**Six-axis heavy-payload industrial robot arm**

**Who needs it and why**
- Car-body and foundry plants lift, weld and palletise heavy parts between stations. They need one floor-mounted arm that serves machines all round it, including over its own back.

**Performance**
- Payload 165 kg; reach 2,651 mm to the wrist centre.
- The load's centre may lie 300 mm ahead of the tool flange, or 250 mm to the side of its axis.
- Axis speeds, floor to flange: 110, 110, 110, 175, 150 and 240 °/s.
- Swing ±180°; wrist bend at least ±110°; wrist roll and tool twist at least ±320°.
- Repeatability ±0.3 mm.

**Fits and interfaces**
- Floor: four M20 anchors on 690 × 480 mm.
- Base with connectors, without mating plugs: at most 1,050 × 800 mm.
- Tool side: ISO 9409-1-125-6-M10.
- 400 V servo amplifiers and the stop circuit stand in a separate cabinet.
- Twelve signal cores and one 8 mm air hose for the user's tool, from the base to the upper arm.
- Mass at most 1,350 kg, for the plants' hoists.

**Environment and safety**
- Indoors, 0 to 45 °C, with weld spatter and dust.
- ISO 10218-1 and IEC 60204-1. The swing must be stopped mechanically from full speed with full load at full reach.
- Axis positions must survive power cuts and routine service.

**Volume and cost**
- 1,500 a year.
- Build cost at most €25,000 without the cabinet. Processes and suppliers are open.

# The design

**What the far load asks of the shoulder**

I start with 165 kg, which weighs 1,619 N. I put the shoulder axis (J2) 285 mm ahead of the swing axis (J1), with a 1,150 mm lower arm. The elbow (J3) to wrist centre is √(80² + 1,248²) = 1,251 mm. With the lower arm leaning 76° forward, the reach is 285 + 1,150 × sin 76° + 1,251 = 2,651 mm.

The flange is 225 mm beyond the wrist centre, so a load at the flange asks 1,619 × 2.591 = 4,190 N m of the shoulder. The arm's own weight adds about 4,700 N m by estimate, nearly 9 kN m in all. The largest reducer I first wanted to pay for is rated at 4,410 N m, and I rate the J2 drive at 4,350. Without help I would need more than twice that drive.

A counterweight 0.5 m behind the axis would have to weigh 5,100 / (9.81 × 0.5) = 1,040 kg, which the 1,350 kg limit rules out. I use springs. Two nested coils in a can between the turret's walls pull on a pin 140 mm from the shoulder axis. At full reach they give 37 kN × 0.138 m = 5,100 N m. The drive keeps about 3,800 N m, and 4,290 with the load 300 mm ahead of the flange.

A parallel link could drive the elbow from the shoulder and save carrying a motor there. But a parallelogram locks when its bars line up, so it gives less than 180°. Working over the back needs more, and I want 236.5° at the elbow. The 23 kg motor therefore rides at the elbow and costs 23 × 9.81 × 1.116 = 250 N m at the shoulder.

The lower arm is one-sided. It starts inside the turret and cranks outward, so that its elbow seat lies 370 mm to the side and the forearm stays in the swing axis' plane. It is hollow ductile iron with 12 mm walls.

**Six drives from two motor sizes**

The cost aim holds me to two servo sizes, three of each: 4.4 kW with 28.4 N m, and 1.5 kW with 9.6 N m. All six reducers are bought cycloidal units whose main bearings also carry the joint, so I design no large bearings.

- J1: 95/17 × 35.61 = 199 to 1. The motor runs at 3,650 rpm for 110 °/s. With 7,800 N m peak and about 2,220 kg m² at full reach, it gets up to speed in 0.55 s.
- J2 and J3: 192.4 and 185 to 1. The motors could hold 5,460 and 5,250 N m, so the reducers set the ratings.
- J4 and J5, roll and bend: the load 300 mm ahead asks 1,619 × 0.525 = 850 N m, and the wrist's own weight about 40 more by estimate, against 921 rated.
- J6, twist: 1,619 × 0.25 = 405 N m, against 490.

J5's motor is the fastest, at 25 rpm × (101 − 1) × 1.5 = 3,750 rpm, as the reducer's case turns with the hand. That is under its 4,000 limit.

**Keeping the wrist free of motors**

Three 9 kg motors at the wrist would add 27 × 9.81 × 1.25 = 330 N m at the elbow and bring cables through the roll joint, which turns ±360°, or the bend. I mount them at the elbow, on the back of its gear case. Spur gears of module 2.5 drive three concentric splined tubes through the forearm, and bevel gears take bend and twist on from there. The price is backlash: about 4 minutes of arc at the flange by estimate, with every bevel gear shimmed.

The inner tube, 19 mm outside and 11 inside with 926 mm between the middles of its splines, would whirl at about 3,100 rpm. It runs at 40 × (57 − 1) = 2,240, or about 2,300 with roll and bend turning too.

The forearm is a tube in A356, because weight there loads two axes. At 385 mm from the elbow it is 150 mm outside and 128 inside. The payload at the flange puts 1,619 × 1.088 / 155,600 mm³ = 11 MPa on it. Wrist body and tilting fork are ductile iron, as their bearing seats leave thin walls.

**A full circle with a hard end**

A fixed stop cannot give ±180°. The turret's dog is 40 mm wide at about 280 mm radius, which alone costs 8°. So the dog pushes a sliding stop along a bar in the base, and the stop has 45 mm of travel each way. At 181° its flag leaves a two-channel switch. At 182.2° a steel tube on the stop, 90 mm long, meets an anvil and folds: 105 kN × 60 mm = 6.3 kJ. With the load's centre 300 mm ahead of the flange the swing brings 5.0 kJ, and a 66 mm tube, which folds 44 mm, would take only 4.6. A rubber pad would be reusable but far too bulky for that energy, and the tube is cheap to renew. The first fold may reach 130 kN by estimate, so the base is ductile iron and not grey.

Shoulder and elbow end on rubber pads. These catch a slow overrun only.

**Castings, cables and grease**

At 1,500 a year, welded boxes would mean cutting, fitting and stress-relieving every set. Die-casting tools for pieces this size would not pay back. Sand casting suits the cost aim, and cores give the closed sections. It asks for 3 mm of stock on machined faces, core openings and drain holes. Gears are case-hardened 16MnCr5. Spur teeth are hobbed, and cut thin for what the quench adds; bevel teeth are milled. The skirt, the guard and the flat covers are laser-cut, and the round cover on the wrist is turned.

The J1 motor stands beside the axis, which leaves the middle hollow. The harness rises through a tube with 60 mm liners and takes the swing as twist over 0.6 m. The liners are acetal and would shrink loose in the cold, so a barb snaps them in. From the turret a conduit climbs past the shoulder, slides in a guide on the lower arm under a steel guard, and crosses the elbow in a free bow. Nothing electrical goes beyond the elbow.

The base's rear box carries connectors, backup cells, switch and stop. Cells are changed with the controller on, so that the encoders' 5 V supply keeps the counts.

**Putting it together**

The J1 reducer and then the base go onto the turret from below. Lower arm, balancer and the bench-built elbow follow. Forearm, shafts and wrist go on from the front, then the harness and the outer covers. The balancer is closed in a press, and jacking screws hold its piston until the crank pin is in. Every reducer has a grease inlet and outlet.

**Check against the brief**

- Reach: met, 2,651 mm. Speeds: met on motor speed.
- Payload and load position: missed in part. J2 is inside its rating reaching forward, by only 1%. With the load 300 mm ahead, J3 is asked for 2,875 N m by the load and about 950 by the arm's own weight, some 3.5% over its 3,700. Reaching over the back, J2 is asked for an estimated 4,750 to 5,350 N m. That is above the reducer's rating, and at worst only 2% under the motor's continuous torque, too little for an estimate, so such poses must be brief. Both joints need larger, dearer reducers in wider seats, with a tenth in hand for the estimates: J3's for 4,200 N m, and J2's for 6,150, as some 22 kg more at the elbow adds 22 × 9.81 × 1.116 = 240 to the 5,350. J2's motor, good for 5,460, then needs a ratio of about 215 instead of 192.4, which gives it 6,100 at 3,940 rpm; the weighed arm must confirm it. Roll and bend have about 3% in hand by estimate, which doesn't show them met: the wrist's own moment must be worked out from the model, and stay under 921 − 850 = 71 N m, or their drives need a higher rating. Twist is met.
- Ranges: met, with ±180°, ±125°, and ±360° for roll and twist.
- Repeatability: to be tested.
- Mass: to be weighed. I budgeted 1,100 kg, and the pieces add up to about 1,205. The larger reducers add some 50 by estimate and their wider seats more, which leaves less than 7% to the limit.
- Footprint: met, about 955 × 705 mm. Anchors, supply, user cores and air: met.
- Tool flange: met. The Ø160 rim, the Ø80 bore, and the six M10 and the dowel hole on 125 mm follow the standard; a smaller rim or bore would ask for an adapter. The dowel hole takes the place of one of the reducer's 18 screws. The other 17, at 15 kN each, hold 17 × 15,000 × 0.15 × 0.068 = 2,600 N m by friction, against a peak of 1,200.
- Swing stop: met by the sum with the drive cut off, missed if it still pushes. The motor's rotor, by estimate 0.005 kg m² × 199² = 200 kg m² at the swing axis, adds 0.37 kJ. With the load's centre 300 mm ahead, the inertia rises by 165 × (3.176² − 2.876²) = 300 kg m² and the energy to 4.64 + 0.37 = 5.0 kJ, against the tube's 6.3. The tube's length asks for a slot of 342 mm, and so for a rear box 368 mm wide. A drive that isn't cut in time pushes on with up to 7,800 N m, or 28 kN at the dog, and the fold becomes 5.0 / (105 − 28) = 65 mm, where the tube allows 60. The tube must therefore grow to about 98 mm, and slot and box by 16. The folding force needs a press test. The shoulder and elbow pads do not absorb a full-speed run. The cabinet watches both axes' angle and speed through safety-rated encoders, and brakes them short of the pads. All three large motors carry such encoders, so that they stay alike. The angles at which braking must begin are to be set by stopping tests with the full load.
- Positions through power cuts and service: kept by the backup cells, which are changed with the controller on. How long they last is still to be worked out from the encoders' standby current. Changing a worn conduit unplugs the encoders and loses their counts. That service is missed until each encoder has a buffer of its own; the gauge holes at the joints only give the zeros back.
- Temperature, spatter, dust and the rest of both standards: to be tested.
- Cost: not costed, so the €25,000 isn't shown; the whole parts list must be priced before release. Two motor sizes, bought reducers, sand castings and the folding tube serve it; the larger reducers and the safety-rated encoders add to it.

Other weak spots remain. Pressed solid, the balancer's springs see about 750 MPa against 800 allowed, and their maker must confirm the life. The J2 main bearings are near their moment limit, so the larger reducer must be chosen by its moment rating too. With shoulder and elbow both at their far ends, the conduit bends to about 89 mm where 190 is advised, so it is a wearing part. As it carries 400 V, its bow must be led wider or, if work over the back can spare it, these two angles limited together, until it keeps 190 mm. The first lower arms, balancer cans and elbow housings should be sectioned for shrinkage.

The model that follows has neither the larger reducers, the longer folding tube, the encoders' buffers nor a cure for the conduit's bow yet. These four hold up its release, as do the pricing, the sum of the wrist's own moment, the tube's press test and the stopping tests of shoulder and elbow.

design.py (build123d, millimetres) builds the pieces and their assembly, and ends with product, the parts list, where each made piece names the folder of its shop programs. Its other words: bodies: what moves as one, the first standing still; joins: how the copies of a body hold; joints: a tree, each at 0 in the pose drawn; stops: copies that meet at the end of a range; loops: pins that close a linkage; couples: gears, screws, belts and cables; followers: pushed along until they touch; springs: their two ends; order: each copy with the way it comes from, and how far; show: about six seconds of the product at work; stands: false if it is held, hung or bolted down; mounted: what a wall, door or bench holds; pushed: stays until it is moved on; yearly: how many are made in a year; spec: the ratings, loads, sizes and flows of such a product; drives: what moves each axis; tools: tool points with their payload; harnesses: wires and cables with their ends, holds and runs, cut to length. Part 1 of 5:

FILE: design.py
"""Six-axis industrial arm: 165 kg payload, 2651 mm reach."""

import functools
import math
from typing import NamedTuple

from build123d import *


# ---------------------------------------------------------------- kinds of feature
# A face is named by the way it looks ("+Y") and by its level on that axis. A spot on it has the other two
# coordinates, in the order x, y, z. A corner of an outline is (u, v) or (u, v, fillet radius).

CENTRE = ((0, 0),)
COARSE = {3: 0.5, 4: 0.7, 5: 0.8, 6: 1, 8: 1.25, 10: 1.5, 12: 1.75, 16: 2, 20: 2.5}  # ISO 261
CLEARANCE = {3: 3.4, 4: 4.5, 5: 5.5, 6: 6.6, 8: 9, 10: 11, 12: 13.5, 16: 17.5, 20: 22}  # ISO 273, medium


def point(side, level, u=0, v=0):
    place = [u, v]
    place.insert("XYZ".index(side[-1]), level)
    return tuple(place)


def sense(side):
    return -1 if side[0] == "-" else 1


def on(side, level, u=0, v=0):
    """A place on a face, with z pointing out of it."""
    return Plane(point(side, level, u, v), x_dir=point(side, 0, 1), z_dir=point(side, sense(side))).location


def polar(radius, angle, at=(0, 0)):
    return (at[0] + radius * math.cos(math.radians(angle)), at[1] + radius * math.sin(math.radians(angle)))


def bolt_circle(d, count, first=0, at=(0, 0)):
    return tuple(polar(d / 2, first + 360 * k / count, at) for k in range(count))


def oblong(u0, u1, v0, v1, radius=0):
    return ((u0, v0, radius), (u1, v0, radius), (u1, v1, radius), (u0, v1, radius))


def from_behind(spots):
    return tuple((u, -v) for u, v in spots)


def grid(us, vs):
    return tuple((u, v) for u in us for v in vs)


class Seat(NamedTuple):
    """A round milled recess or spot face, from top down to level."""
    side: str
    level: float
    top: float
    d: float
    spots: tuple = CENTRE
    fit: bool = False  # a register or bearing seat: finished, with a lead-in
    cored: bool = False  # cast in, with machining stock
    island: float = 0  # diameter of a boss that stays
    spigot: bool = False  # that boss is a register: finished
    undercut: bool = False  # a groove, cut with a disc cutter
    behind: bool = False  # screw seats on a flange's back, cut from its rim with a disc cutter of this diameter


class Flat(NamedTuple):
    """A milled face inside the box (u0, u1, v0, v1), from top down to level."""
    side: str
    level: float
    top: float
    box: tuple
    cutter: float = 20
    cored: bool = False  # a pocket that is cast in, with machining stock


class Chamfer(NamedTuple):
    """The lead-in on the end of a round boss."""
    side: str
    level: float
    d: float
    size: float = 1


class Holes(NamedTuple):
    """Drilled, tapped, reamed, gauged (reamed to the floor) or honed holes; depth is that of the full diameter or thread."""
    side: str
    level: float
    spots: tuple
    d: float
    depth: float
    kind: str = "drilled"
    fine: float = 0  # pitch, if it is not the coarse one
    countersink: float = 0
    frame: Location = Location()

    @property
    def pitch(self):
        return self.fine or COARSE[self.d]

    @property
    def drill(self):
        """Diameter and depth of the drilled hole."""
        if self.kind == "tapped":
            return round(self.d - self.pitch, 1), self.depth + 3 * self.pitch
        stock, run_out = dict(drilled=(0, 0), gauged=(0.3, 0), reamed=(0.3, 1), honed=(0.5, 1))[self.kind]
        return self.d - stock, self.depth + run_out

    def passage(self, depth):
        """The tap drill, run on deeper."""
        return self._replace(d=self.drill[0], depth=depth, kind="drilled")

    def places(self, lift=0):
        return [self.frame * on(self.side, self.level, *spot) * Pos(0, 0, lift) for spot in self.spots]


class Round(NamedTuple):
    """A turned shape along z: chains of (radius, z) outside and inside, and grooves (diameter, from, to)."""
    outside: tuple
    inside: tuple = ()
    necks: tuple = ()
    grooves: tuple = ()

    @property
    def ends(self):
        return self.outside[0][1], self.outside[-1][1]


def steps(start, *lengths, edge=0.3):
    """A chain through (diameter, end) steps with its outer corners chamfered; a negative edge is for a bore."""
    chain, sizes = [], [d for d, _ in lengths]
    for k, (d, end) in enumerate(lengths):
        free = [d > 0 and (j in (-1, len(sizes)) or (d - sizes[j]) / edge > 4) for j in (k - 1, k + 1)]
        chain += [(d / 2 - edge, start), (d / 2, start + abs(edge))] if free[0] else [(d / 2, start)]
        chain += [(d / 2, end - abs(edge)), (d / 2 - edge, end)] if free[1] else [(d / 2, end)]
        start = end
    return tuple(chain)


def bores(start, *lengths):
    return steps(start, *lengths, edge=-0.3)


class Teeth(NamedTuple):
    """Involute teeth of 20 degrees between two levels."""
    module: float
    count: int
    start: float
    end: float
    play: float = 0  # of a spline in its hub, along the flanks

    @property
    def tip(self):
        return round(self.module * (self.count + 2), 3)

    @property
    def minor(self):
        """Bore of the hub that takes these teeth as a spline."""
        return round(self.module * (self.count - 2), 3)


class Motor(NamedTuple):
    """An AC servo: z = 0 is the flange's face, the shaft points to +z."""
    square: float
    flange: float
    pilot: float
    circle: float
    screw: int
    shaft: float
    collar: float
    reach: float
    key: tuple  # width, height, length, depth in the shaft: DIN 6885 A
    end_screw: int
    body: float
    brake: float
    encoder: float
    cap: float


class Reducer(NamedTuple):
    """A cycloidal reducer: z = 0 is the carrier's face, +z leads into it."""
    length: float
    carrier: float
    bore: float
    race: float  # radial room of the main bearings
    case: tuple  # diameter, from, to
    flange: tuple
    case_spots: tuple
    case_screw: int
    carrier_spots: tuple
    carrier_screw: int
    through: float = 0  # level of the heads' seats, if the carrier's screws pass through it
    spigot: float = 0
    head: tuple = ()  # diameter and thickness of a wider output flange
    collar: float = 0  # level of the input's bearing, if it has one in the reducer
    sunk: float = 0  # depth of the counterbores in the flange
    gland: float = 0  # middle of the O-ring's groove in the case
    way: tuple = ()  # grease passage through the carrier
    dowels: tuple = ()  # spots in the carrier's face
    tapped: float = 0  # depth of the carrier's threads, if they have to end short of the seal's track


# ---------------------------------------------------------------- axes and pose
SHOULDER = (285, 740)  # forward of J1, above the floor
LOWER_ARM = 1150
ELBOW_OFFSET = 80
FOREARM = 1248
HAND = 225
SWING, LEAN, RISE, ROLL, BEND = -16, -27, 6, -18, 78
J3_SPAN, OVERRUN = (-66.5, 170), 1.5  # the buffers stand so far beyond the controller's limits

BASE = Rot(0, 0, -SWING)
LOW = Pos(SHOULDER[0], 0, SHOULDER[1]) * Rot(0, LEAN, 0)
UP = LOW * Pos(0, 0, LOWER_ARM) * Rot(0, -LEAN - RISE, 0)
FORE = UP * Pos(0, 0, ELBOW_OFFSET)
WRIST = FORE * Pos(FOREARM, 0, 0) * Rot(ROLL, 0, 0)
TILT = WRIST * Rot(0, BEND, 0)

STOCK, DRAFT = 3, 1.5  # on castings: machining stock, and degrees from the parting
LEAD = 0.6  # lead-in of milled seats
PRESS, SNUG, LIGHT_FIT = 0.04, 0.02, 0.01  # interference of pins, of turning outer and large inner rings (N7, m6), and of small ones (k5, M6)
SLIDE_FIT = 0.02  # play of a ball bearing's other ring (G6, g6), so that it goes in by hand and the races keep their clearance
REGISTER = 0.03  # play of a spigot in its seat, H7/h6
THINNING = 0.02  # of every gear tooth after hardening, in modules
QUENCH_GROWTH, QUENCH_OVAL = 0.001, 0.08  # what hardening adds to a wheel's diameter at most: a share of it, and out of round
SLIDING_PLAY, CLAMPED_PLAY = 0.1, 0.06  # of the long shafts' splines, and of the small ones that are fitted on the bench; 4 minutes of arc at the flange in all
CORD, GLAND = 2.5, (4, 3.4)  # O-rings to ISO 3601, squeezed 20%: what the groove takes off the diameter, and its width
GREASE = dict(d=8, kind="tapped", fine=1)  # M8 x 1 for DIN 71412 nipples and DIN 906 plugs
GREASE_WAY = 7  # drilled passages behind the ports
ZERO = dict(d=6, depth=6, kind="gauged")  # a hole each side of every joint: a two-pin gauge enters both at the axis' zero
DOWEL, DOWEL_DEPTH = (10, 20), 10.5  # beside a close register it is a diamond pin, which only sets the angle
DIAMOND_PLAY, DIAMOND_LAND = 0.05, 0.2  # over a diamond pin's lands, and their width as a share of its diameter

# ---------------------------------------------------------------- bought units
LARGE = Motor(180, 18, 114.3, 200, 12, 35, 5, 60, (10, 8, 32, 5), 10, 150, 200, 245, 110)
SMALL = Motor(130, 12, 110, 145, 8, 24, 10, 50, (8, 7, 25, 4), 8, 125, 165, 205, 66)
KEY_AT = 32  # middle of the key, from the motor's flange
MOTOR_SEAL_AT = 7  # back of the seal on a large motor's pinion, from the motor's flange
SOCKET = 18  # how far a motor's sockets stand out

HEAD_BOLTS = tuple(polar(r, group + a) for group in (30, 150, 270) for r, a in ((94, -17), (94, 0), (94, 17), (67, -12), (67, 12)))  # M16 at 105 kN: they hold 19.6 kN m by friction
HEAD_DOWELS = (polar(94, 90),)
J5_BOLTS = tuple(polar(48, side + a) for side in (90, 270) for a in (-50, -25, 0, 25, 50))
J6_BOLTS = tuple(polar(40, side + a) for side in (90, 270) for a in (-54, -18, 18, 54))
J1_DRAIN, J2_DRAIN = (135, 75), (108, 15)  # radius and angle of the carriers' grease passages
J1_UNIT = Reducer(145, 320, 130, 13, (366, 9, 140), (420, 9, 65), bolt_circle(393, 16), 12, bolt_circle(280, 12), 16, collar=60, sunk=14, gland=77, way=(polar(*J1_DRAIN),))
J2_UNIT = Reducer(121, 280, 62, 14, (328, 14, 111), (370, 76, 106), bolt_circle(349, 18), 12, bolt_circle(236, 12), 16, through=103, gland=66, way=(polar(*J2_DRAIN),))
J3_UNIT = Reducer(135, 218, 62, 11, (256, 12, 133), (297, 95, 120), bolt_circle(277, 16), 12, from_behind(HEAD_BOLTS), 16, gland=126, way=(polar(60, 30),), dowels=from_behind(HEAD_DOWELS))
J4_UNIT = Reducer(95, 120, 55, 9, (152, 22, 95), (184, 32, 65), bolt_circle(168, 12, 15), 8, bolt_circle(126, 8, 22.5), 10, spigot=62, head=(146, 20), collar=50, gland=73, way=((43, 0),), tapped=17)
J5_UNIT = Reducer(76, 120, 35, 7, (146, 15, 72), (180, 43, 61), bolt_circle(163, 12, 15), 8, J5_BOLTS, 12, through=64, spigot=70, collar=20, gland=36, way=((28, 0),), dowels=((48, 0),))
J6_UNIT = Reducer(58, 104, 35, 10, (150, 3, 61), (150, 3, 61), bolt_circle(136, 18), 6, J6_BOLTS, 10, through=47, spigot=50, collar=20, way=((0, -31),), dowels=((40, 0),))
RATIOS = dict(J1=35.61, J2=192.4, J3=185, J4=81, J5=101, J6=57)  # with the case held
LIP_SEAL = 5
SLEEVE_HOLES = Holes("+Z", 200, bolt_circle(130, 6), 8, 15, "tapped")
INPUT_GEAR, INPUT_SCREW = Round(steps(LARGE.collar, (60, 130)), bores(LARGE.collar, (LARGE.shaft, 62), (CLEARANCE[10], 72), (18, 130))), 72

CLIP_BAND, CLIP_TAB, CELL = 2.8, 2, (14.5, 50.5)  # cell size 14505 (AA), IEC 60086
TRUNK, ARM_BUNDLE, BRANCH = 29, 24, 20  # harness diameters in the clips
AIR_TAIL, SOCKET_TAIL, INLET_TAIL, INLET_FLANGE, SENSOR_HIGH = 22, 22, 14, 4, 38
FITTING_FLANGE, KNUCKLE, SPOUT = 6, 42, 64
SQUARE_MOUTH = on("+Y", 62, 0, 50)
ANGLED_MOUTH = Pos(0, 0, KNUCKLE) * Rot(55, 0, 0) * Pos(0, 0, SPOUT)

BEARINGS = {"6201": (12, 32, 10), "6205": (25, 52, 15), "6804-2RS": (20, 32, 7), "6805": (25, 37, 7), "6807": (35, 47, 7),
            "6812": (60, 78, 10), "6820": (100, 125, 13), "6908": (40, 62, 12), "6912": (60, 85, 13), "7204 B": (20, 47, 14)}  # ISO 15
PIVOT_NEEDLES, MITRE_NEEDLES = (50, 58, 24), (25, 33, 20)  # drawn cup HK5024-2RS, static rating 63 kN; solid ring NK25/20, 27 kN
SWIVEL, SWIVEL_INNER = (35, 55, 20), (47, 25)  # spherical plain bearing GE35 to ISO 12240-1, series E; sphere and width of its inner ring
WRIST_MOTOR_SEAL, PILOT_HIGH = (30, 45, 7), 3

# ---------------------------------------------------------------- base
FOOT = 42
FOOT_EDGE = ((-535, 184), (-498, 244), (-408, 296), (-300, 348), (-225, 352), (-140, 338), (-60, 300), (10, 286), (120, 303), (215, 330), (290, 338),
             (345, 320), (380, 255), (366, 180), (330, 95), (313, 0))  # one half, from the rear to the front
RELIEF = 8
FOOT_POCKETS = (((-486, 196, 6), (-476, 212, 10), (-420, 254, 10), (-400, 196, 10)),
                ((-205, 322, 10), (-145, 312, 10), (-48, 268, 6), (-125, 248, 10), (-175, 218, 10)))  # in one half of the underside, clear of the anchors
PEDESTAL = ((0, 30), (276, 30), (276, FOOT - 0.5), (250, 46, 18), (246, 96, 20), (212, 104, 12), (210, 135 + STOCK), (0, 135 + STOCK))
BASE_ROOM = ((0, -5), (234, -5), (231, 78, 14), (190, 84, 10), (188, 103, 8), (0, 103))
BOX_TOP, BOX_FLOOR, BOX_HALF, BOX_WALL, BOX_FACE = 162, 22, 184, 13, -540
BOX_SIDE = ((-535, 30), (-120, 30), (-120, 98, 10), (-212, 108, 14), (-215, BOX_TOP, 14), (-535, BOX_TOP, 6))
BOX_ROOM = ((-521, BOX_FLOOR, 6), (-295, BOX_FLOOR), (-295, -5), (-130, -5), (-130, 82), (-226, 93, 20), (-228, 149, 8), (-521, 149, 6))
BOX_BLEND = ((BOX_HALF - 4, FOOT - 4), (BOX_HALF + 24, FOOT - 0.5), (BOX_HALF + 0.5, FOOT + 0.5, 16), (BOX_HALF - 0.5, FOOT + 24))
STOP_CHEEK, CHEEK_SPAN = (-355, -276, BOX_TOP - 30, 185), (BOX_HALF - 22, BOX_HALF)  # backs each of J1's anvils
PORT = (-142, 142, 70, 142)  # opening behind the connector plate
HATCH = (-505, -385, -118, 42)
LID_LEVEL, LID_LAP, LID_SHEET, PLATE_SHEET = 165, 18, 2, 4
PLATE = (-150, 150, 52, 160)
J1_LEVEL = 130
ANCHORS = grid((-345, 345), (-240, 240))
SPARE_ANCHORS = grid((-270, 290), (-300, 300))
POWER_AT, SIGNAL_AT, USER_AT, USER_HOLE = (28, 106), (-95, 106), (123, 106), 20.4  # on the connector plate
SIZE_24B, SIZE_10B = (108, 130), (60, 83)  # bulkhead housings to EN 175301-801: length of the cut-out, and between the screws
INLET_CUT, INLET_ROWS, INLET_WIDE = 35, 32, 43
INLETS = ((POWER_AT, SIZE_24B), (SIGNAL_AT, SIZE_10B))
BOARD_AT, BOARD_SIZE, BOARD_POSTS, STANDOFF = (-455, -88), (100, 60), grid((-44, 44), (-24, 24)), 10
SENSOR_AT, AIR_AT = (-356, 0), (-475, 92)
SENSOR_WAY = (-352, 0)  # passes the switch's plug
# The turret's dog pushes the swing stop along its greased bar, so that J1 has its 180 degrees each way; two springs keep the stop on the dog, and bring it back.
# At 181 its flag leaves the switch. At 182.2 a buffer meets its anvil: a steel tube that folds under 105 kN at the dog and takes 6.3 kJ in 60 mm. It is renewed after a crash.
SLOT_AT, SLOT_FLOOR, SLOT_WIDE, SLOT_WALL, STOP_LEVEL, STOP_TRAVEL = -280, 103, 96, 12, 141, 45
# Stop, anvils and springs: z along the bar, y up from it, x toward J1
STOP_BAR, BAR_END, SLIDE_PLAY, STOP_PLATE, STOP_HUB = 40, 25, 0.5, 28, (52, 70)
STOP_FOOT, STOP_HIGH, STOP_SHOULDER, STOP_FINGER = SLOT_FLOOR - STOP_LEVEL, 100, 30, (-26, 16)
STOP_BLOCK = (SLIDE_PLAY - SLOT_WIDE / 2, SLOT_WIDE / 2 - SLIDE_PLAY, STOP_FOOT + SLIDE_PLAY, STOP_FOOT + SLIDE_PLAY + STOP_HIGH)
BUFFER, BUFFER_GRIP, ANVIL_THICK, ANVIL_WIDE = 90, 0.12, 22, 90
ANVIL_AT = STOP_PLATE / 2 + BUFFER + STOP_TRAVEL
SLOT_END, BAR_TRACK = ANVIL_AT + ANVIL_THICK, STOP_BAR - 0.1
SWING_BUFFER = Round(steps(0, (57, BUFFER)), bores(0, (STOP_HUB[0], BUFFER)))
GUIDE_BAR = Round(steps(1 - SLOT_END, (BAR_END - 0.05, 0.2 - ANVIL_AT), (BAR_TRACK, ANVIL_AT - 0.2), (BAR_END - 0.05, SLOT_END - 1), edge=1))
RETURN_SPRING, RETURN_FREE = (15, 1.4, 26), 209  # outside, wire, active coils: 0.6 N/mm
SPRING_LANES, SPRING_ROD, SPRING_POCKET = grid((-35, 35), (-27,)), 10, 11  # the springs lie in the outer lane; an anvil has both, and fits either end
RETURN_SEAT = STOP_PLATE / 2 - SPRING_POCKET
RETURN_FITTED = ANVIL_AT + SPRING_POCKET - RETURN_SEAT
STOP_FLAG, FLAG_SHEET = (38, 58, -39, 39), 4
FLAG_HOLES = Holes("-X", STOP_FINGER[0], grid((48,), (-7, 7)), 4, 10, "tapped")
FLAG_BOLTS = Holes("+Z", FLAG_SHEET, FLAG_HOLES.spots, CLEARANCE[4], FLAG_SHEET + 1, countersink=9)
SWING_STOP_CUTS = (
    *(cut for side, out in (("+Z", 1), ("-Z", -1)) for cut in (
        Seat(side, out * STOP_PLATE / 2, out * (STOP_HUB[1] / 2 + 1), 162, island=STOP_HUB[0] + BUFFER_GRIP),
        Seat(side, out * RETURN_SEAT, out * STOP_PLATE / 2, RETURN_SPRING[0] + 1, SPRING_LANES[:1]),
        Chamfer(side, out * STOP_HUB[1] / 2, STOP_HUB[0]))),
    *(Flat("+Z", -STOP_PLATE / 2 - 1, STOP_PLATE / 2, (*span, STOP_SHOULDER, STOP_BLOCK[3] + 10), cutter=16) for span in ((-58, STOP_FINGER[0]), (STOP_FINGER[1], 58))),
    Seat("+Z", -STOP_HUB[1] / 2 - 1, STOP_HUB[1] / 2, STOP_BAR, fit=True),
    Holes("+Z", RETURN_SEAT, SPRING_LANES[:1], SPRING_ROD + 1.5, 2 * RETURN_SEAT + 1), FLAG_HOLES)
ANVIL_BOLTS = Holes("+Y", STOP_SHOULDER - 9, grid((-20, 20), (ANVIL_THICK / 2,)), CLEARANCE[8], 60)
ANVIL_CUTS = (
    Seat("-Z", SPRING_POCKET, 0, RETURN_SPRING[0] + 1, SPRING_LANES),
    Holes("-Z", SPRING_POCKET, SPRING_LANES, SPRING_ROD + 0.2, ANVIL_THICK - SPRING_POCKET + 1),
    Seat("-Z", ANVIL_THICK + 1, 0, BAR_END, fit=True),
    *(Flat("+Z", ANVIL_THICK - 3, ANVIL_THICK, (*span, STOP_FOOT - 12, STOP_SHOULDER + 12)) for span in ((-57, -37), (37, 57))),  # clear the slot's round corners
    Seat("+Y", ANVIL_BOLTS.level, STOP_SHOULDER, 15, ANVIL_BOLTS.spots), ANVIL_BOLTS)
ANVIL_HOLES = Holes("+Z", SLOT_FLOOR, tuple((SLOT_AT + u, side * (ANVIL_AT + v)) for side in (-1, 1) for u, v in ANVIL_BOLTS.spots), 8, 2 * SLOT_WALL + 4, "tapped")
J1_OUTLET = Holes("+X", 212, ((0, 119),), depth=12, frame=Rot(0, 0, J1_DRAIN[1]), **GREASE)  # under the reducer
J1_ZERO = Rot(0, 0, 105)
BASE_BOLTS = Holes("-Z", 106, J1_UNIT.carrier_spots, CLEARANCE[16], 26)
PLATE_HOLES = Holes("-X", BOX_FACE, grid((-140, 140), (62, 150)), 6, 11, "tapped")
LID_HOLES = Holes("+Z", LID_LEVEL, grid((HATCH[0] + 12, HATCH[1] - 12), (HATCH[2] - 9, HATCH[3] + 9)), 6, 18, "tapped")
POST_HOLES = Holes("+Z", BOX_FLOOR, tuple((BOARD_AT[0] + u, BOARD_AT[1] + v) for u, v in BOARD_POSTS), 3, 8, "tapped")
CELL_HOLES = Holes("+Z", BOX_FLOOR, grid((-478, -440, -402), (0,)), 6, 16, "tapped")
SENSOR_HOLES = Holes("+Z", BOX_TOP, grid((SENSOR_AT[0],), (-15, 15)), 5, 15, "tapped")
BASE_CLIP = Holes("+Z", 34, ((-351, 50),), 6, 16, "tapped")
KEY_WAY = Holes("+Z", BOX_TOP, BASE_CLIP.spots, 16, 16, "tapped", 1.5)  # passes the key for the clip below
EARTH_AT, EARTH_BAR, EARTH_FIXINGS, EARTH_WAYS, EARTH_PITCH = (-445, 34), (100, 12, 10), (-44, 44), 10, 7.5  # under the hatch
EARTH_HOLES = Holes("+Z", BOX_FLOOR, tuple((EARTH_AT[0] + u, EARTH_AT[1]) for u in EARTH_FIXINGS), 6, 16, "tapped")
BASE_CUTS = (
    Flat("-Z", 0, -STOCK - 1, (-545, 390, -356, 356), cutter=40),
    Seat("-Z", BASE_BOLTS.level, 102, 30, BASE_BOLTS.spots),
    Seat("-Z", BASE_BOLTS.level, 102, 106),
    Seat("+Z", 135, 135 + STOCK + 1, 424),
    Seat("+Z", J1_LEVEL, 135, J1_UNIT.carrier, fit=True, cored=True),
    Seat("+Z", 99, J1_LEVEL, 80, fit=True, cored=True),
    Flat("+Z", SLOT_FLOOR, STOP_CHEEK[3], (SLOT_AT - SLOT_WIDE / 2, SLOT_AT + SLOT_WIDE / 2, -SLOT_END, SLOT_END), cored=True),
    Seat("+Z", FOOT - 1, FOOT + 1, 42, ANCHORS + SPARE_ANCHORS),
    Flat("+Z", LID_LEVEL, LID_LEVEL + STOCK + 1, (-532, -358, -146, 70)),
    Flat("+Z", PLATE[2] - 2, BOX_TOP + 1, (BOX_FACE - 20, BOX_FACE, -170, 170)),
    Holes("+Z", FOOT - 1, ANCHORS + SPARE_ANCHORS, CLEARANCE[20], FOOT),
    BASE_BOLTS, PLATE_HOLES, LID_HOLES, POST_HOLES, CELL_HOLES, SENSOR_HOLES, KEY_WAY, BASE_CLIP, EARTH_HOLES, ANVIL_HOLES,
    Holes("+Z", J1_LEVEL, J1_UNIT.way, GREASE_WAY, 12), J1_OUTLET.passage(J1_OUTLET.level - J1_DRAIN[0] + 2), J1_OUTLET,
    Holes("+X", 211, ((0, 124),), frame=J1_ZERO, **ZERO),
    Holes("+Z", STOP_CHEEK[3], grid((-340,), (11 - BOX_HALF, BOX_HALF - 11)), 10, 18, "tapped"),  # for the shipping bracket
    Holes("+Z", BOX_TOP, (AIR_AT,), 16, 16, "tapped", 1.5),
    Holes("+Z", BOX_TOP, (SENSOR_WAY,), 19, 15))
BASE_DRAINS = Holes("+Z", J1_LEVEL, bolt_circle(346, 4, 45), 8, 29)  # outside the reducer's seal; also for the milling fixture
TUBE_GLAND, TUBE_CLIP = -11, BASE_BOLTS.level - J1_LEVEL - 2.8
TUBE_FOOT, TUBE_TOP = -33, 280
LINER_SEAT, LINER_DEEP, BARB, BARB_AT = 69, 20, 69.8, 15.5  # the liner's barb snaps into a groove in its bored seat
CABLE_TUBE = Round(steps(TUBE_FOOT, (80 + PRESS, 0), (86, 5), (80, TUBE_TOP), edge=1),  # groove: DIN 471, 80
                   steps(TUBE_FOOT, (LINER_SEAT, TUBE_FOOT + LINER_DEEP + 1), (68, TUBE_TOP - LINER_DEEP - 1), (LINER_SEAT, TUBE_TOP), edge=-1),
                   necks=((76.5, TUBE_CLIP, TUBE_CLIP + 2.65), (80 - GLAND[0], TUBE_GLAND - GLAND[1] / 2, TUBE_GLAND + GLAND[1] / 2)),
                   grooves=tuple((BARB + 0.4, *sorted((end + inward * (BARB_AT - 0.3), end + inward * (LINER_DEEP - 1)))) for end, inward in ((TUBE_FOOT, 1), (TUBE_TOP, -1))))
LINER = Round(((33.8, -LINER_DEEP), (BARB / 2, -BARB_AT - 1), (BARB / 2, 0), *steps(0, (78, 8), edge=1)),  # a bell mouth in each end of the tube
              ((32.5, -LINER_DEEP), (30, -10), (30, 0), (30.8, 4), (32.5, 6.8), (35.5, 8)), necks=((LINER_SEAT - 0.1, -BARB_AT, 0),))

# ---------------------------------------------------------------- turret
DECK, DECK_UNDER, SKIRT_R = 448, 432, 322
TURRET_HUB = ((180, 192), (210, 192), (210, 207), (300, 207, 4), (300, 240), (SKIRT_R, 240), (SKIRT_R, 284), (310, 284), (310, 252, 4), (288, 252, 4), (288, 217, 6),
              (210, 217, 6), (210, 240), (203, 250), (203, 288, 20), (173, 320, 20), (173, DECK_UNDER, 10), (310, DECK_UNDER, 5), (310, 418), (SKIRT_R, 418),
              (SKIRT_R, DECK, 5), (43, DECK, 16), (43, 369), (76, 369), (76, 395, 8), (62, 410, 8), (62, 430, 8), (158, 430, 3), (158, 314, 20), (188, 282, 20),
              (188, 240), (180, 232))
TURRET_RIB = ((206, 213), (294, 213), (294, 300), (316, 400), (316, 436), (165, 436), (165, 322), (196, 288))
GUSSET_ANGLE = 310
TURRET_RIBS = {9: 12, 27: 12, 58: 10, 170: 10, 228: 12, GUSSET_ANGLE: 20, 345: 12}  # angle: thickness
DECK_GUSSET = ((170, DECK - 4), (415, DECK - 4), (415, 530), (330, 505, 60))  # carries the thickest rib on to the side wall
FRONT, REAR, NEAR, WALL_TOP, WALL = 430, -206, -330, 850, 16
TRUNNION, BALANCER_Y = (-205, 762), -140
WALL_OUTLINE = ((REAR, DECK_UNDER), (FRONT, DECK_UNDER), (FRONT, WALL_TOP, 55), (-150, WALL_TOP, 40), (REAR, 815, 30))
WALL_ROOM = ((REAR + 22, DECK, 8), (FRONT - WALL, DECK, 8), (FRONT - WALL, WALL_TOP - 20, 38), (-130, WALL_TOP - 20, 20), (-130, 690, 20), (REAR + 22, 670, 20))
WALL_PLAN = ((REAR - 5, NEAR - 5), (FRONT + 5, NEAR - 5), (FRONT + 5, -232), (385, -232), (335, -297, 40), (REAR - 5, -297))
WINDOW = (-52, 240, 672, 803)
EYE_BOSS, EYE_SPAN = oblong(-122, -38, WALL_TOP - 30, 884, 12), (-322, -290)  # for a lifting eye
EYE_HOLE = Holes("+Z", EYE_BOSS[2][1], ((-80, sum(EYE_SPAN) / 2),), 16, 30, "tapped")
FRONT_WALL = ((-300, DECK_UNDER), (120, DECK_UNDER), (120, 580), (36, 580), (-31, 562), (-31, 511, 8), (-224, 511, 8), (-240, 580), (-300, 580))
REAR_WALL = ((-300, DECK - 4), (46, DECK - 4), (46, 460), (-220, 560, 40), (-300, 560))  # takes the side wall's share of the balancer's pull into the ribs
MID_WALL = (42, 60)
MID_OUTLINE = ((-250, DECK - 4), (FRONT - 4, DECK - 4), (FRONT - 4, 640), (150, 880), (-120, 880, 60), (-262, 815, 50))
MID_ARCH, TRUNK_SLOT = (-170, -20, 500, 660), (14, 66, 690, 820)
FAR_WALL, TOWER_REAR = (132, 146), 70  # with the middle wall they close a box under the cheek
TOWER = ((TOWER_REAR, DECK_UNDER), (FRONT - 30, DECK_UNDER), (FRONT - 30, 640), (TOWER_REAR, 770))
TOWER_ROOM = ((TOWER_REAR + 14, DECK, 12), (FRONT - 44, DECK, 12), (FRONT - 44, 640), (TOWER_REAR + 14, 670))
TOWER_WINDOW = (160, 505)  # for the core
CHEEK_R, CHEEK_NEAR, CHEEK_FAR, J2_LEVEL = 212, 36, 150, 24
CHEEK = ((168, CHEEK_NEAR), (CHEEK_R, CHEEK_NEAR, 8), (CHEEK_R, CHEEK_FAR + STOCK), (150, CHEEK_FAR + STOCK), (150, 72), (190, 72, 6), (190, 50, 6), (168, 50))
STOP_RADIUS, STOP_Y, PAD = 275, 66, (60, 56, 35)
STOP_ANGLES = (-26, 127.5)  # the pads' faces about J2
LUG_ANGLES = (51.5, 66)
STOPS = tuple(Pos(SHOULDER[0], STOP_Y, SHOULDER[1]) * Rot(0, -angle, 0) * Rot(flip, 0, 0) * Pos(STOP_RADIUS, 0, -PAD[2]) for angle, flip in zip(STOP_ANGLES, (0, 180)))
FRONT_HORN = ((-85, 0), (36, 0), (36, -22, 6), (-40, -150), (-135, -105))
PAD_FLOOR, PAD_SPOTS = 3.5, grid((-14, 14), (0,))
PAD_SLEEVE = Round(steps(0, (12, 3), (20, 8)), ((4.25, 0), (4.25, 3.29), (8.96, 8)))  # the screws clamp the sleeves, and these the pad
REAR_HORN = ((-80, 0), (34, 0), (34, -18, 6), (-80, -75))
J1_PINION, J1_WHEEL = Teeth(3, 17, 94, 126), Teeth(3, 95, 0, 30)
J1_MOTOR_AT, J1_MOTOR_LEVEL, J1_WHEEL_LEVEL = polar(J1_WHEEL.module * (J1_PINION.count + J1_WHEEL.count) / 2, 105), 452, 327
FITTING_AT, FITTING_SCREWS = (366, 510), grid((-43, 43), (-26, 26))
BRANCH_AT = (280, 484)  # cable way under the shoulder cheek
TRUNNION_SPAN, TRUNNION_GAP = 202, 160  # from the balancer's middle to the pins' flanges, and to the inner faces of their bosses
SKIRT, SKIRT_SHEET, SKIRT_ARC, SKIRT_TURN = (240, 430), 2, 179.6, -42
SKIRT_SCREWS, SKIRT_SCREW_LEVEL = (-67.5, -22.5, 22.5, 67.5), 268
J1_CASE_HOLES = Holes("-Z", 195, J1_UNIT.case_spots, 12, 22, "tapped")
J1_MOTOR_HOLES = Holes("+Z", J1_MOTOR_LEVEL, bolt_circle(LARGE.circle, 4, 45, J1_MOTOR_AT), 12, 27, "tapped")
J2_CASE_HOLES = Holes("+Y", 100, bolt_circle(349, 18, 0, SHOULDER), 12, 32, "tapped")
J2_COVER_HOLES = Holes("+Y", CHEEK_FAR, bolt_circle(398, 8, 22.5, SHOULDER), 10, 19, "tapped")
TRUNNION_HOLES = tuple(Holes(side, BALANCER_Y + sense(side) * TRUNNION_SPAN, bolt_circle(84, 4, 45, TRUNNION), 8, 18, "tapped") for side in ("-Y", "+Y"))
TRUNNION_BORE = Holes("-Y", TRUNNION_HOLES[0].level, (TRUNNION,), 50, 2 * TRUNNION_SPAN + 2, "honed", countersink=51.2)
FITTING_HOLES = Holes("-Y", NEAR, tuple((FITTING_AT[0] + u, FITTING_AT[1] + v) for u, v in FITTING_SCREWS), 6, 18, "tapped")
SKIRT_HOLES = tuple(Holes("+X", SKIRT_R, ((0, SKIRT_SCREW_LEVEL),), 6, 14, "tapped", frame=Rot(0, 0, SKIRT_TURN + half + a)) for half in (0, 180) for a in SKIRT_SCREWS)
PAD_HOLES = Holes("+Z", 0, PAD_SPOTS, 8, 15, "tapped")
STOP_HOLES = tuple(PAD_HOLES._replace(frame=stop) for stop in STOPS)
WALL_CLIP = Holes("-Y", MID_WALL[0], ((65, 664),), 6, 13, "tapped")  # the harness twists over 0.6 m along J1, from the base's floor to here
DECK_CLIPS = Holes("+Z", DECK, ((205, 205), (300, -100)), 6, 18, "tapped")
J2_ZERO = Rot(0, 8, 0)
J1_GREASE = Holes("+Z", DECK, ((-120, -30), (60, -105)), depth=21, **GREASE)  # inlet and vent
LIFTING_HOLES = Holes("+X", FRONT, grid((-288,), (640, 784)), 16, 21, "tapped", countersink=20)  # for the shipping bracket
WINDOW_HOLES = Holes("-Y", NEAR, ((-65, 812), (-65, 640), (78, 640), (188, 608)), 8, WALL + 3, "tapped")  # for clips of the user's dress pack
DOG = (222, 295, -20, 20)  # picks up the swing stop 7 degrees before each end of the swing; 200 MPa at its root in a crash
DOG_PAD = tuple(polar(radius, angle) for radius, angle in ((200, -15), (292, -15), (296, -7), (296, 1), (294, 9), (200, 9)))  # ties the dog to the hub and two ribs
TURRET_CUTS = (
    Seat("-Z", 195, 191, 428),
    Seat("-Z", 238, 195, J1_UNIT.case[0], fit=True),
    Seat("-Z", 372, 368, 160),
    Seat("-Z", 385, 372, 125 + SLIDE_FIT, fit=True, cored=True),
    Seat("-Z", 388, 385, 117),
    Seat("-Z", 399, 388, 100, fit=True),
    Flat("+Z", J1_MOTOR_LEVEL, J1_MOTOR_LEVEL + STOCK + 1, (J1_MOTOR_AT[0] - 86, J1_MOTOR_AT[0] + 86, J1_MOTOR_AT[1] - 86, J1_MOTOR_AT[1] + 86)),
    Seat("+Z", DECK, J1_MOTOR_LEVEL, LARGE.pilot, (J1_MOTOR_AT,), fit=True),
    Seat("+Z", 437, DECK, 80, (J1_MOTOR_AT,), fit=True),
    Seat("+Y", CHEEK_FAR, CHEEK_FAR + STOCK + 1, 430, (SHOULDER,)),
    Seat("+Y", 100, CHEEK_FAR, 372, (SHOULDER,), fit=True, cored=True),
    Seat("+Y", 68, 100, J2_UNIT.case[0], (SHOULDER,), fit=True, cored=True),
    *(Seat(h.side, h.level, h.level + sense(h.side) * (STOCK + 1), 124, (TRUNNION,)) for h in TRUNNION_HOLES),
    TRUNNION_BORE, J1_CASE_HOLES, J1_MOTOR_HOLES, J2_CASE_HOLES, J2_COVER_HOLES, *TRUNNION_HOLES, FITTING_HOLES, *SKIRT_HOLES, *STOP_HOLES, LIFTING_HOLES, WINDOW_HOLES,
    Holes("+X", 300, ((0, 226),), frame=J1_ZERO, **ZERO), Holes("+X", CHEEK_R, ((54, 0),), frame=Pos(SHOULDER[0], 0, SHOULDER[1]) * J2_ZERO, **ZERO))
TURRET_DRAINS = Holes("+Z", DECK, ((380, -170), (380, -85), (380, 0), (290, -260), (380, -215), (-175, -280)), 8, 18)
TURRET_TOOLING = Holes("+Y", MID_WALL[1], grid((-36, -4), (700, 740, 780)), 8, 20)  # for the milling fixture
TURRET_HOLES = (TURRET_DRAINS, TURRET_TOOLING, J1_GREASE, WALL_CLIP, DECK_CLIPS, EYE_HOLE)

CENTRE_GEAR = Round(steps(0, (J1_WHEEL.tip, J1_WHEEL.end), (108, 45), (100 + SNUG, 58)), bores(0, (150, 3), (86, 58)))
CENTRE_GEAR_HOLES = Holes("+Z", J1_WHEEL.end, SLEEVE_HOLES.spots, CLEARANCE[8], 28)
SWING_PINION = Round(steps(LARGE.collar, (60, 72), (J1_PINION.tip, J1_PINION.end)), bores(LARGE.collar, (LARGE.shaft, 68))[:2] + ((LARGE.shaft / 2, 68), (5.5, 68), (5.5, J1_PINION.end)),
                     necks=((40, 72, J1_PINION.start),), grooves=((44, 62, 67),))

COVER_FACE = 20  # the shoulder motor's seat above the cheek
MOTOR_COVER = ((29.5, 0), (166, 0, 3), (170, -4), (189, -4), (189, -STOCK), (CHEEK_R, -STOCK), (CHEEK_R - 1, 45, 12), (184, 45, 5), (182, 15, 10), (122, 15, 5),
               (118, COVER_FACE + STOCK), (30.5, COVER_FACE + STOCK))
J2_MOTOR_HOLES = Holes("+Z", COVER_FACE, bolt_circle(LARGE.circle, 4, 45), 12, 24, "tapped")
J2_GREASE = Holes("+Z", 15, bolt_circle(300, 2, 90), depth=17, **GREASE)  # inlet and vent
COVER_CLIP = Holes("+Z", 45, (polar(195, 168),), 6, 14, "tapped")
MOTOR_COVER_CUTS = (
    Seat("-Z", 0, -5, 432, island=372 - REGISTER, spigot=True),
    Seat("+Z", COVER_FACE, COVER_FACE + STOCK + 1, 250),
    Seat("+Z", 16, COVER_FACE, LARGE.pilot, fit=True),
    Seat("+Z", 5, 16, 80, fit=True),
    Seat("+Z", -1, 5, 66),
    Seat("+Z", 30, 46, 18, bolt_circle(398, 8, 22.5)),
    Holes("+Z", 30, bolt_circle(398, 8, 22.5), CLEARANCE[10], 31),
    J2_MOTOR_HOLES, COVER_CLIP)

# ---------------------------------------------------------------- lower arm: z along it, x forward
ARM_WALL = 12
ARM_ROWS = (  # z, rear, front, outer side, inner side, and the facet between front and outer side: its depth and width
    (-10, -50, 186, -216, 24, 85, 102),
    (100, -30, 186, -218, 25, 72, 98),
    (210, -18, 180, -231, 29, 50, 92),
    (320, -30, 170, -262, 34, 32, 84),
    (430, -60, 152, -297, 24, 18, 66),
    (540, -92, 134, -333, -18, 10, 46),
    (650, -114, 120, -366, -84, 7, 36),
    (760, -126, 110, -390, -158, 6, 32),
    (870, -130, 104, -400, -206, 6, 32),
    (980, -130, 107, -400, -219, 6, 32),
    (1090, -132, 124, -398, -221, 6, 32))
ARM_EDGE = 20
ARM_HUB = ((0, 30), (197, 30, 4), (197, -112, 16), (150, -138, 40), (126, -222, 16), (0, -222))
ARM_HUB_ROOM = ((0, 40), (100, 40), (100, 14), (184, 14, 8), (184, -104, 8), (139, -129, 40), (116, -209, 8), (0, -209))
HEAD_OUTER, HEAD_DISH, HEAD_INNER, J3_LEVEL = -405, -400, -215, -370
ARM_HEAD = ((0, HEAD_DISH), (112, HEAD_DISH, 8), (122, HEAD_OUTER, 8), (146, HEAD_OUTER, 5), (150, -392), (155, -390, 4), (155, -310, 60), (163, -285, 60), (163, HEAD_INNER, 5), (0, HEAD_INNER))
HEAD_BORE, HEAD_FLOOR, RING_D = 302, -292, 296  # the elbow's ring and the case screws turn in this machined bore, the heads 3.5 from its wall and 5 from its floor
HEAD_ROOM = ((0, -364), (141, -364, 10), (141, -300, 10), (HEAD_BORE / 2 - STOCK, -289, 4), (HEAD_BORE / 2 - STOCK, HEAD_INNER + 5), (0, HEAD_INNER + 5))
CRANK = polar(140, 170)  # the balancer's pin
FORK = (BALANCER_Y - 32, BALANCER_Y + 32)
FORK_SLOT = ((-230, -230), (-62, -230), (-62, 230), (-230, 230))
FORK_EAR = ((-40, -100), (-191, -22, 48), (-191, 72, 48), (-10, 150), (-10, 0))
EAR_FACE = -226
LUG = (polar(240, LUG_ANGLES[0]), (*polar(285, LUG_ANGLES[0]), 5), (*polar(312, LUG_ANGLES[1] - 5), 10), (*polar(305, LUG_ANGLES[1]), 5), polar(240, LUG_ANGLES[1]))
GUIDE = Pos(27, -344, 472) * Rot(0, -14, 0)  # the conduit guide's seat
CONDUIT = 55
GUIDE_SIZE, GUIDE_SCREWS = (92, 36, 80), grid((-38, 38), (-30, 30))
GUIDE_THROAT = ((0, -41), (32.5, -41), (30, -30, 30), (30, 30, 30), (32.5, 41), (0, 41))  # flared, as the conduit slides in it
GUIDE_FACE = Flat("+Y", GUIDE_SIZE[1], GUIDE_SIZE[1] + 2, (-56, 56, -50, 50))
GUIDE_BOLTS = Holes("+Y", GUIDE_SIZE[1], GUIDE_SCREWS, CLEARANCE[6], GUIDE_SIZE[1] + 1)
CORE_HOLES = ((40, 470), (0, 740))  # in the inner side
J2_CARRIER_HOLES = Holes("+Y", J2_LEVEL, J2_UNIT.carrier_spots, 16, 35, "tapped")
J3_CARRIER_BOLTS = Holes("-Y", -390, tuple((u, LOWER_ARM + v) for u, v in HEAD_BOLTS), CLEARANCE[J3_UNIT.carrier_screw], 22)
J3_DOWELS = Holes("+Y", J3_LEVEL, tuple((u, LOWER_ARM + v) for u, v in HEAD_DOWELS), DOWEL[0], DOWEL_DEPTH, "gauged")
CRANK_BORE = Holes("-Y", EAR_FACE, (CRANK,), 50, 160, "honed", countersink=51.2)
KEEPER_HOLES = Holes("-Y", EAR_FACE, grid((CRANK[0] + 38,), (CRANK[1] - 18, CRANK[1] + 18)), 8, 16, "tapped")
GUIDE_HOLES = Holes("-Y", 0, GUIDE_SCREWS, 6, 18, "tapped", frame=GUIDE)
HUB_POCKET, HUB_POCKET_FLOOR = (-122, -14, -26, 26), 189
POCKET_TURN = 23
J2_WAY = polar(J2_DRAIN[0], POCKET_TURN - J2_DRAIN[1])  # the carrier's passage, seen from the pocket
POCKET_PORT = Holes("+X", HUB_POCKET_FLOOR, ((-28, J2_WAY[1]),), depth=13, frame=Rot(0, POCKET_TURN, 0), **GREASE)  # outlet of J2's grease
J3_OUTLET = Holes("-Y", HEAD_DISH, tuple((u, LOWER_ARM - v) for u, v in J3_UNIT.way), depth=12, **GREASE)
HUB_PORT = Holes("+X", 197, ((-100, 0),), depth=16, frame=Rot(0, 62, 0), **GREASE)  # drains the hollow arm
HEAD_PORT = Holes("+X", 168, ((-262, 0),), depth=20, frame=Pos(0, 0, LOWER_ARM) * Rot(0, 15, 0), **GREASE)  # shows a leak of J3's output seal
USER_BOSS = Holes("+X", 6, CENTRE, 8, 10, "tapped", frame=Pos(168, -170, 242) * Rot(0, 0, -28) * Rot(0, 8, 0))  # for a clip of the user's dress pack
J3_ZERO = Rot(0, -135, 0)
# J3's buffers work between the elbow's duct and the shank: one on the shank's back, one under the duct.
ELBOW_PAD, ELBOW_PAD_Y, DUCT_REAR = 20, (-272, -258), 128
FOLDED, RAISED = (Pos(0, 0, LOWER_ARM) * Rot(0, -end - side * OVERRUN, 0) for end, side in zip(J3_SPAN, (-1, 1)))
BACK_STOP = RAISED * on("+X", DUCT_REAR - ELBOW_PAD, ELBOW_PAD_Y[0], 188)
SHANK_ANVIL = Pos(108.5, ELBOW_PAD_Y[1], 990) * Rot(0, 6, 0) * on("-X", 0)

DUCT_STOP = FOLDED.inverse() * SHANK_ANVIL * Pos(0, 0, -ELBOW_PAD)
PAD_SEAT = oblong(-PAD[0] / 2 - 2, PAD[0] / 2 + 2, -PAD[1] / 2 - 2, PAD[1] / 2 + 2, 8)
LOWER_ARM_CUTS = (
    Seat("+Y", J2_LEVEL, 30, J2_UNIT.carrier, fit=True, cored=True),
    Seat("+Y", HEAD_FLOOR, HEAD_INNER + 1, HEAD_BORE, ((0, LOWER_ARM),)),
    Seat("+Y", J3_LEVEL, -364, J3_UNIT.carrier, ((0, LOWER_ARM),), fit=True, cored=True),
    Seat("-Y", J3_CARRIER_BOLTS.level, HEAD_OUTER - 1, 26, J3_CARRIER_BOLTS.spots),
    Flat("-Y", EAR_FACE, EAR_FACE - STOCK - 1, (-199, -74, -30, 80)),
    CRANK_BORE, J2_CARRIER_HOLES, J3_CARRIER_BOLTS, J3_DOWELS, KEEPER_HOLES, GUIDE_HOLES, HEAD_PORT, HUB_PORT, USER_BOSS, PAD_HOLES._replace(frame=BACK_STOP),
    Holes("+Y", J2_LEVEL, from_behind(J2_UNIT.way), GREASE_WAY, 54), POCKET_PORT.passage(83), POCKET_PORT, J3_OUTLET.passage(31), J3_OUTLET,
    Holes("+X", 197, ((16, 0),), frame=J2_ZERO, **ZERO), Holes("+X", 163, ((-232, 0),), frame=Pos(0, 0, LOWER_ARM) * J3_ZERO, **ZERO))
ARM_DRAINS = (Holes("-Y", -223, bolt_circle(70, 3), 8, 32), Holes("-Y", -394, grid((-15, 15), CORE_HOLES[1][1:]), 8, 32))  # also for the milling fixture

GUARD_LEVEL, GUARD_SHEET, GUARD_BEND = -416, 4, 10
GUARD_TOP = ((-30, 530), (-30, 385), (-28, 345), (62, 200), (76, 160), (136, 148), (72, 526))
GUARD_WINGS = ((0, 65, 70, 92, 0), (5, 68, 128, 74, 35))  # first corner, angle, length at each end, overhang at the first

# ---------------------------------------------------------------- balancer: z along the rod, from the trunnions
EYE_AT = (LOW * Pos(CRANK[0], BALANCER_Y, CRANK[1])).position
ROD_REACH = math.hypot(EYE_AT.X - TRUNNION[0], EYE_AT.Z - TRUNNION[1])
CAN = Pos(TRUNNION[0], BALANCER_Y, TRUNNION[1]) * Rot(0, math.degrees(math.atan2(EYE_AT.X - TRUNNION[0], EYE_AT.Z - TRUNNION[1])), 0)
CAN_R, CAN_BORE, CAN_REAR, CAN_SEAT, CAN_NOSE, CAN_BOSS = 146, 133, -272, 190, 245, 157
# Together 122 N/mm: 19 kN at the dead centre, 37 kN and 5100 N m at full reach. Pressed solid they see 750 MPa; EN 13906-1 allows hot-coiled bar 800.
OUTER_SPRING, INNER_SPRING, SPRING_FREE = (252, 28, 6.75), (176, 20, 10), 585  # outside, wire, active coils
OUTER_BORE, INNER_BORE = (outside - 2 * wire for outside, wire, _ in (OUTER_SPRING, INNER_SPRING))
SPRING_STEP, SPRING_PLAY = 10, 2  # each spring stands on a spigot of the piston and in a recess of the can
OUTER_RECESS, INNER_RECESS = ((spring[0] + SPRING_PLAY) / 2 for spring in (OUTER_SPRING, INNER_SPRING))
CAN_SHELL = ((CAN_BORE, CAN_REAR - STOCK), (CAN_R, CAN_REAR - STOCK), (CAN_R, 208, 22), (52, 222, 12), (50, CAN_NOSE + STOCK), (29, CAN_NOSE + STOCK), (29, CAN_SEAT + SPRING_STEP),
             (INNER_RECESS, CAN_SEAT + SPRING_STEP), (INNER_RECESS + 1, CAN_SEAT), (OUTER_RECESS, CAN_SEAT), (OUTER_RECESS + 1, CAN_SEAT - 16), (CAN_BORE, CAN_SEAT - 26))
CAP_HOLES = Holes("-Z", CAN_REAR, bolt_circle(278, 6), 6, 16, "tapped")
BOSS_CROWN = 2  # the trunnion bosses' ends are coned for draft
CAN_BEARINGS = Holes("-Y", -CAN_BOSS - BOSS_CROWN, CENTRE, SWIVEL[1], 2 * (CAN_BOSS + BOSS_CROWN) + 1, "honed", countersink=60.5)
CAN_VENTS = Holes("+Z", 222, bolt_circle(124, 6), 8, 26)
CAN_CUTS = (
    Seat("-Z", CAN_REAR, CAN_REAR - STOCK - 1, 300),
    Seat("+Z", CAN_NOSE, CAN_NOSE + STOCK + 1, 108),
    Seat("+Z", CAN_NOSE - 40, CAN_NOSE, 65, fit=True),
    Seat("+Z", CAN_SEAT - 1, CAN_NOSE - 40, 62),
    CAN_BEARINGS, CAP_HOLES)
PISTON_FACE, EYE_SHANK, EYE_R, EYE_WIDTH = -226, 100, 45, 56
CAN_CAP = Round(((CAN_R - 6, -14), (CAN_R, -8), (CAN_R, 0), (CAN_BORE - 1, 0), (CAN_BORE - 1, 3.5), (CAN_BORE - 1.5, 4)), bores(-14, (30, 4)))
CAN_CAP_HOLES = Holes("-Z", -14, CAP_HOLES.spots, CLEARANCE[6], 15)
CAP_VENTS = Holes("-Z", -14, bolt_circle(100, 3), 8, 21, "tapped")  # they take the jacking screws that unload the crank pin
CAN_CAP_SEATS = Seat("-Z", -7, -15, 12, CAP_HOLES.spots)
GUIDE_TUBE = Round(steps(-14, (30 + PRESS, 4), (36, 8), (29.95, 195)), bores(-14, (20, 195)))
ROD_D, ROD_HEAD = 60, (74, -12)  # the springs press the piston onto the rod's own head: its diameter, and the level of its shoulder
PISTON = Round(steps(-18, (OUTER_SPRING[0], 0), (OUTER_BORE - SPRING_PLAY, SPRING_STEP), (INNER_BORE - SPRING_PLAY, 2 * SPRING_STEP), edge=1),
               steps(-18, (ROD_HEAD[0] + 2, ROD_HEAD[1]), (ROD_D, 12), (110, 2 * SPRING_STEP), edge=-1))
PISTON_GRIP = Holes("-Z", PISTON.ends[0], bolt_circle(160, 2), 12, 12)  # for the pin wrench that holds the rod while its eye is tightened
ROD_END = round(ROD_REACH - EYE_SHANK - PISTON_FACE)
PISTON_AT = ROD_REACH - EYE_SHANK - ROD_END
ROD_SEAT, ROD_TRACK = ROD_D + PRESS + SNUG, ROD_D - 0.05
ROD = Round(steps(-22, ROD_HEAD, (ROD_SEAT, 12), (ROD_TRACK, ROD_END), (36, ROD_END + 42), edge=1.5), bores(-22, (34, 8), (32, 165), (0, ROD_END + 42)),
            necks=((32, ROD_END, ROD_END + 7),))
EYE_OUTLINE = ((-35, -EYE_SHANK, 3), (35, -EYE_SHANK, 3), (EYE_R + 1, 0), (EYE_R, EYE_R, 40), (-EYE_R, EYE_R, 40), (-EYE_R - 1, 0))
EYE_THREAD = Holes("-Z", -EYE_SHANK, CENTRE, 36, 47, "tapped", 3)
EYE_BORE = Holes("+Y", EYE_WIDTH / 2, CENTRE, 58, EYE_WIDTH + 2, "honed", countersink=59.2)
LOCK_PIN = 31  # from the rod's shoulder
EYE_LOCK, ROD_LOCK = Holes("+Y", EYE_WIDTH / 2, ((0, LOCK_PIN - EYE_SHANK),), 8, EYE_WIDTH + 1), Holes("+Y", 18, ((0, ROD_END + LOCK_PIN),), 8, 37)
SPRING_FITTED = CAN_SEAT - PISTON_AT
PIVOT_D, PIVOT_R, PIN_WAY, PIN_OUTLET = PIVOT_NEEDLES[0] - 0.02, PIVOT_NEEDLES[0] / 2, 70, 3  # the crank pin is greased through its middle; the outlets lie on the side that carries no load
TRUNNION_END, EYE_CUP = CAN_BORE, 2  # the bearings' inner ends, from the balancer's middle
# The trunnions' bearings follow the pins as the turret's walls give, and the pins' shoulders keep the can off the walls
TRUNNION_D, TRUNNION_FLOAT = SWIVEL[0] - SLIDE_FIT, 1
TRUNNION_SHOULDER = TRUNNION_END + SWIVEL_INNER[1] + TRUNNION_FLOAT
TRUNNION_PIN = Round(steps(TRUNNION_END - TRUNNION_SPAN, (TRUNNION_D, TRUNNION_SHOULDER - TRUNNION_SPAN), (PIVOT_D, 0), (112, 10), edge=1))
TRUNNION_PIN_HOLES = Holes("+Z", 10, bolt_circle(84, 4, 45), CLEARANCE[8], 11, countersink=18)
CRANK_PIN = Round(steps(-154, (PIVOT_D, 14), edge=1), necks=((40, 0, 6.2),))
CRANK_TRACKS = tuple(EAR_FACE - BALANCER_Y + side * (EYE_CUP + PIVOT_NEEDLES[2] / 2) for side in (-1, 1))
CRANK_PORT = Holes("+Z", CRANK_PIN.ends[1], CENTRE, depth=8, **GREASE)
CRANK_GREASE = (CRANK_PORT.passage(PIN_WAY), CRANK_PORT, Holes("+Z", CRANK_PORT.level - PIN_WAY, CENTRE, 5, 46), Holes("-X", -PIVOT_R, grid((0,), CRANK_TRACKS), PIN_OUTLET, PIVOT_R))
KEEPER, KEEPER_SHEET = (20.5, 52, -32, 32), 6  # after DIN 15058

# ---------------------------------------------------------------- elbow: x along the forearm, from J3
CASE_REAR, CASE_FRONT, CASE_SIDES, CASE_WALL, MOTOR_PLATE = 125, 235, (-150, 170), 8, 20
CASE_PROFILE = ((100, -224), (250, -224, 22), (292, -128, 40), (232, -10, 150), (222, 170, 150), (190, 264, 14), (100, 264))
CASE_ROOM = ((90, -216), (244, -216, 14), (278, -128, 32), (220, -12, 150), (210, 168, 150), (181, 256, 8), (90, 256))
CHEEK_POCKET = ((154, -146, 12), (198, -146, 12), (206, -100, 30), (182, 133, 10), (158, 133, 10))  # cores the cheek out from the gear room
ELBOW_CHEEK, CHEEK_TOP = (-195, -155), 151
CHEEK_OUTLINE = ((-151, -151, 147), (215, -165, 20), (228, -100, 40), (200, CHEEK_TOP, 20), (-151, CHEEK_TOP, 147))
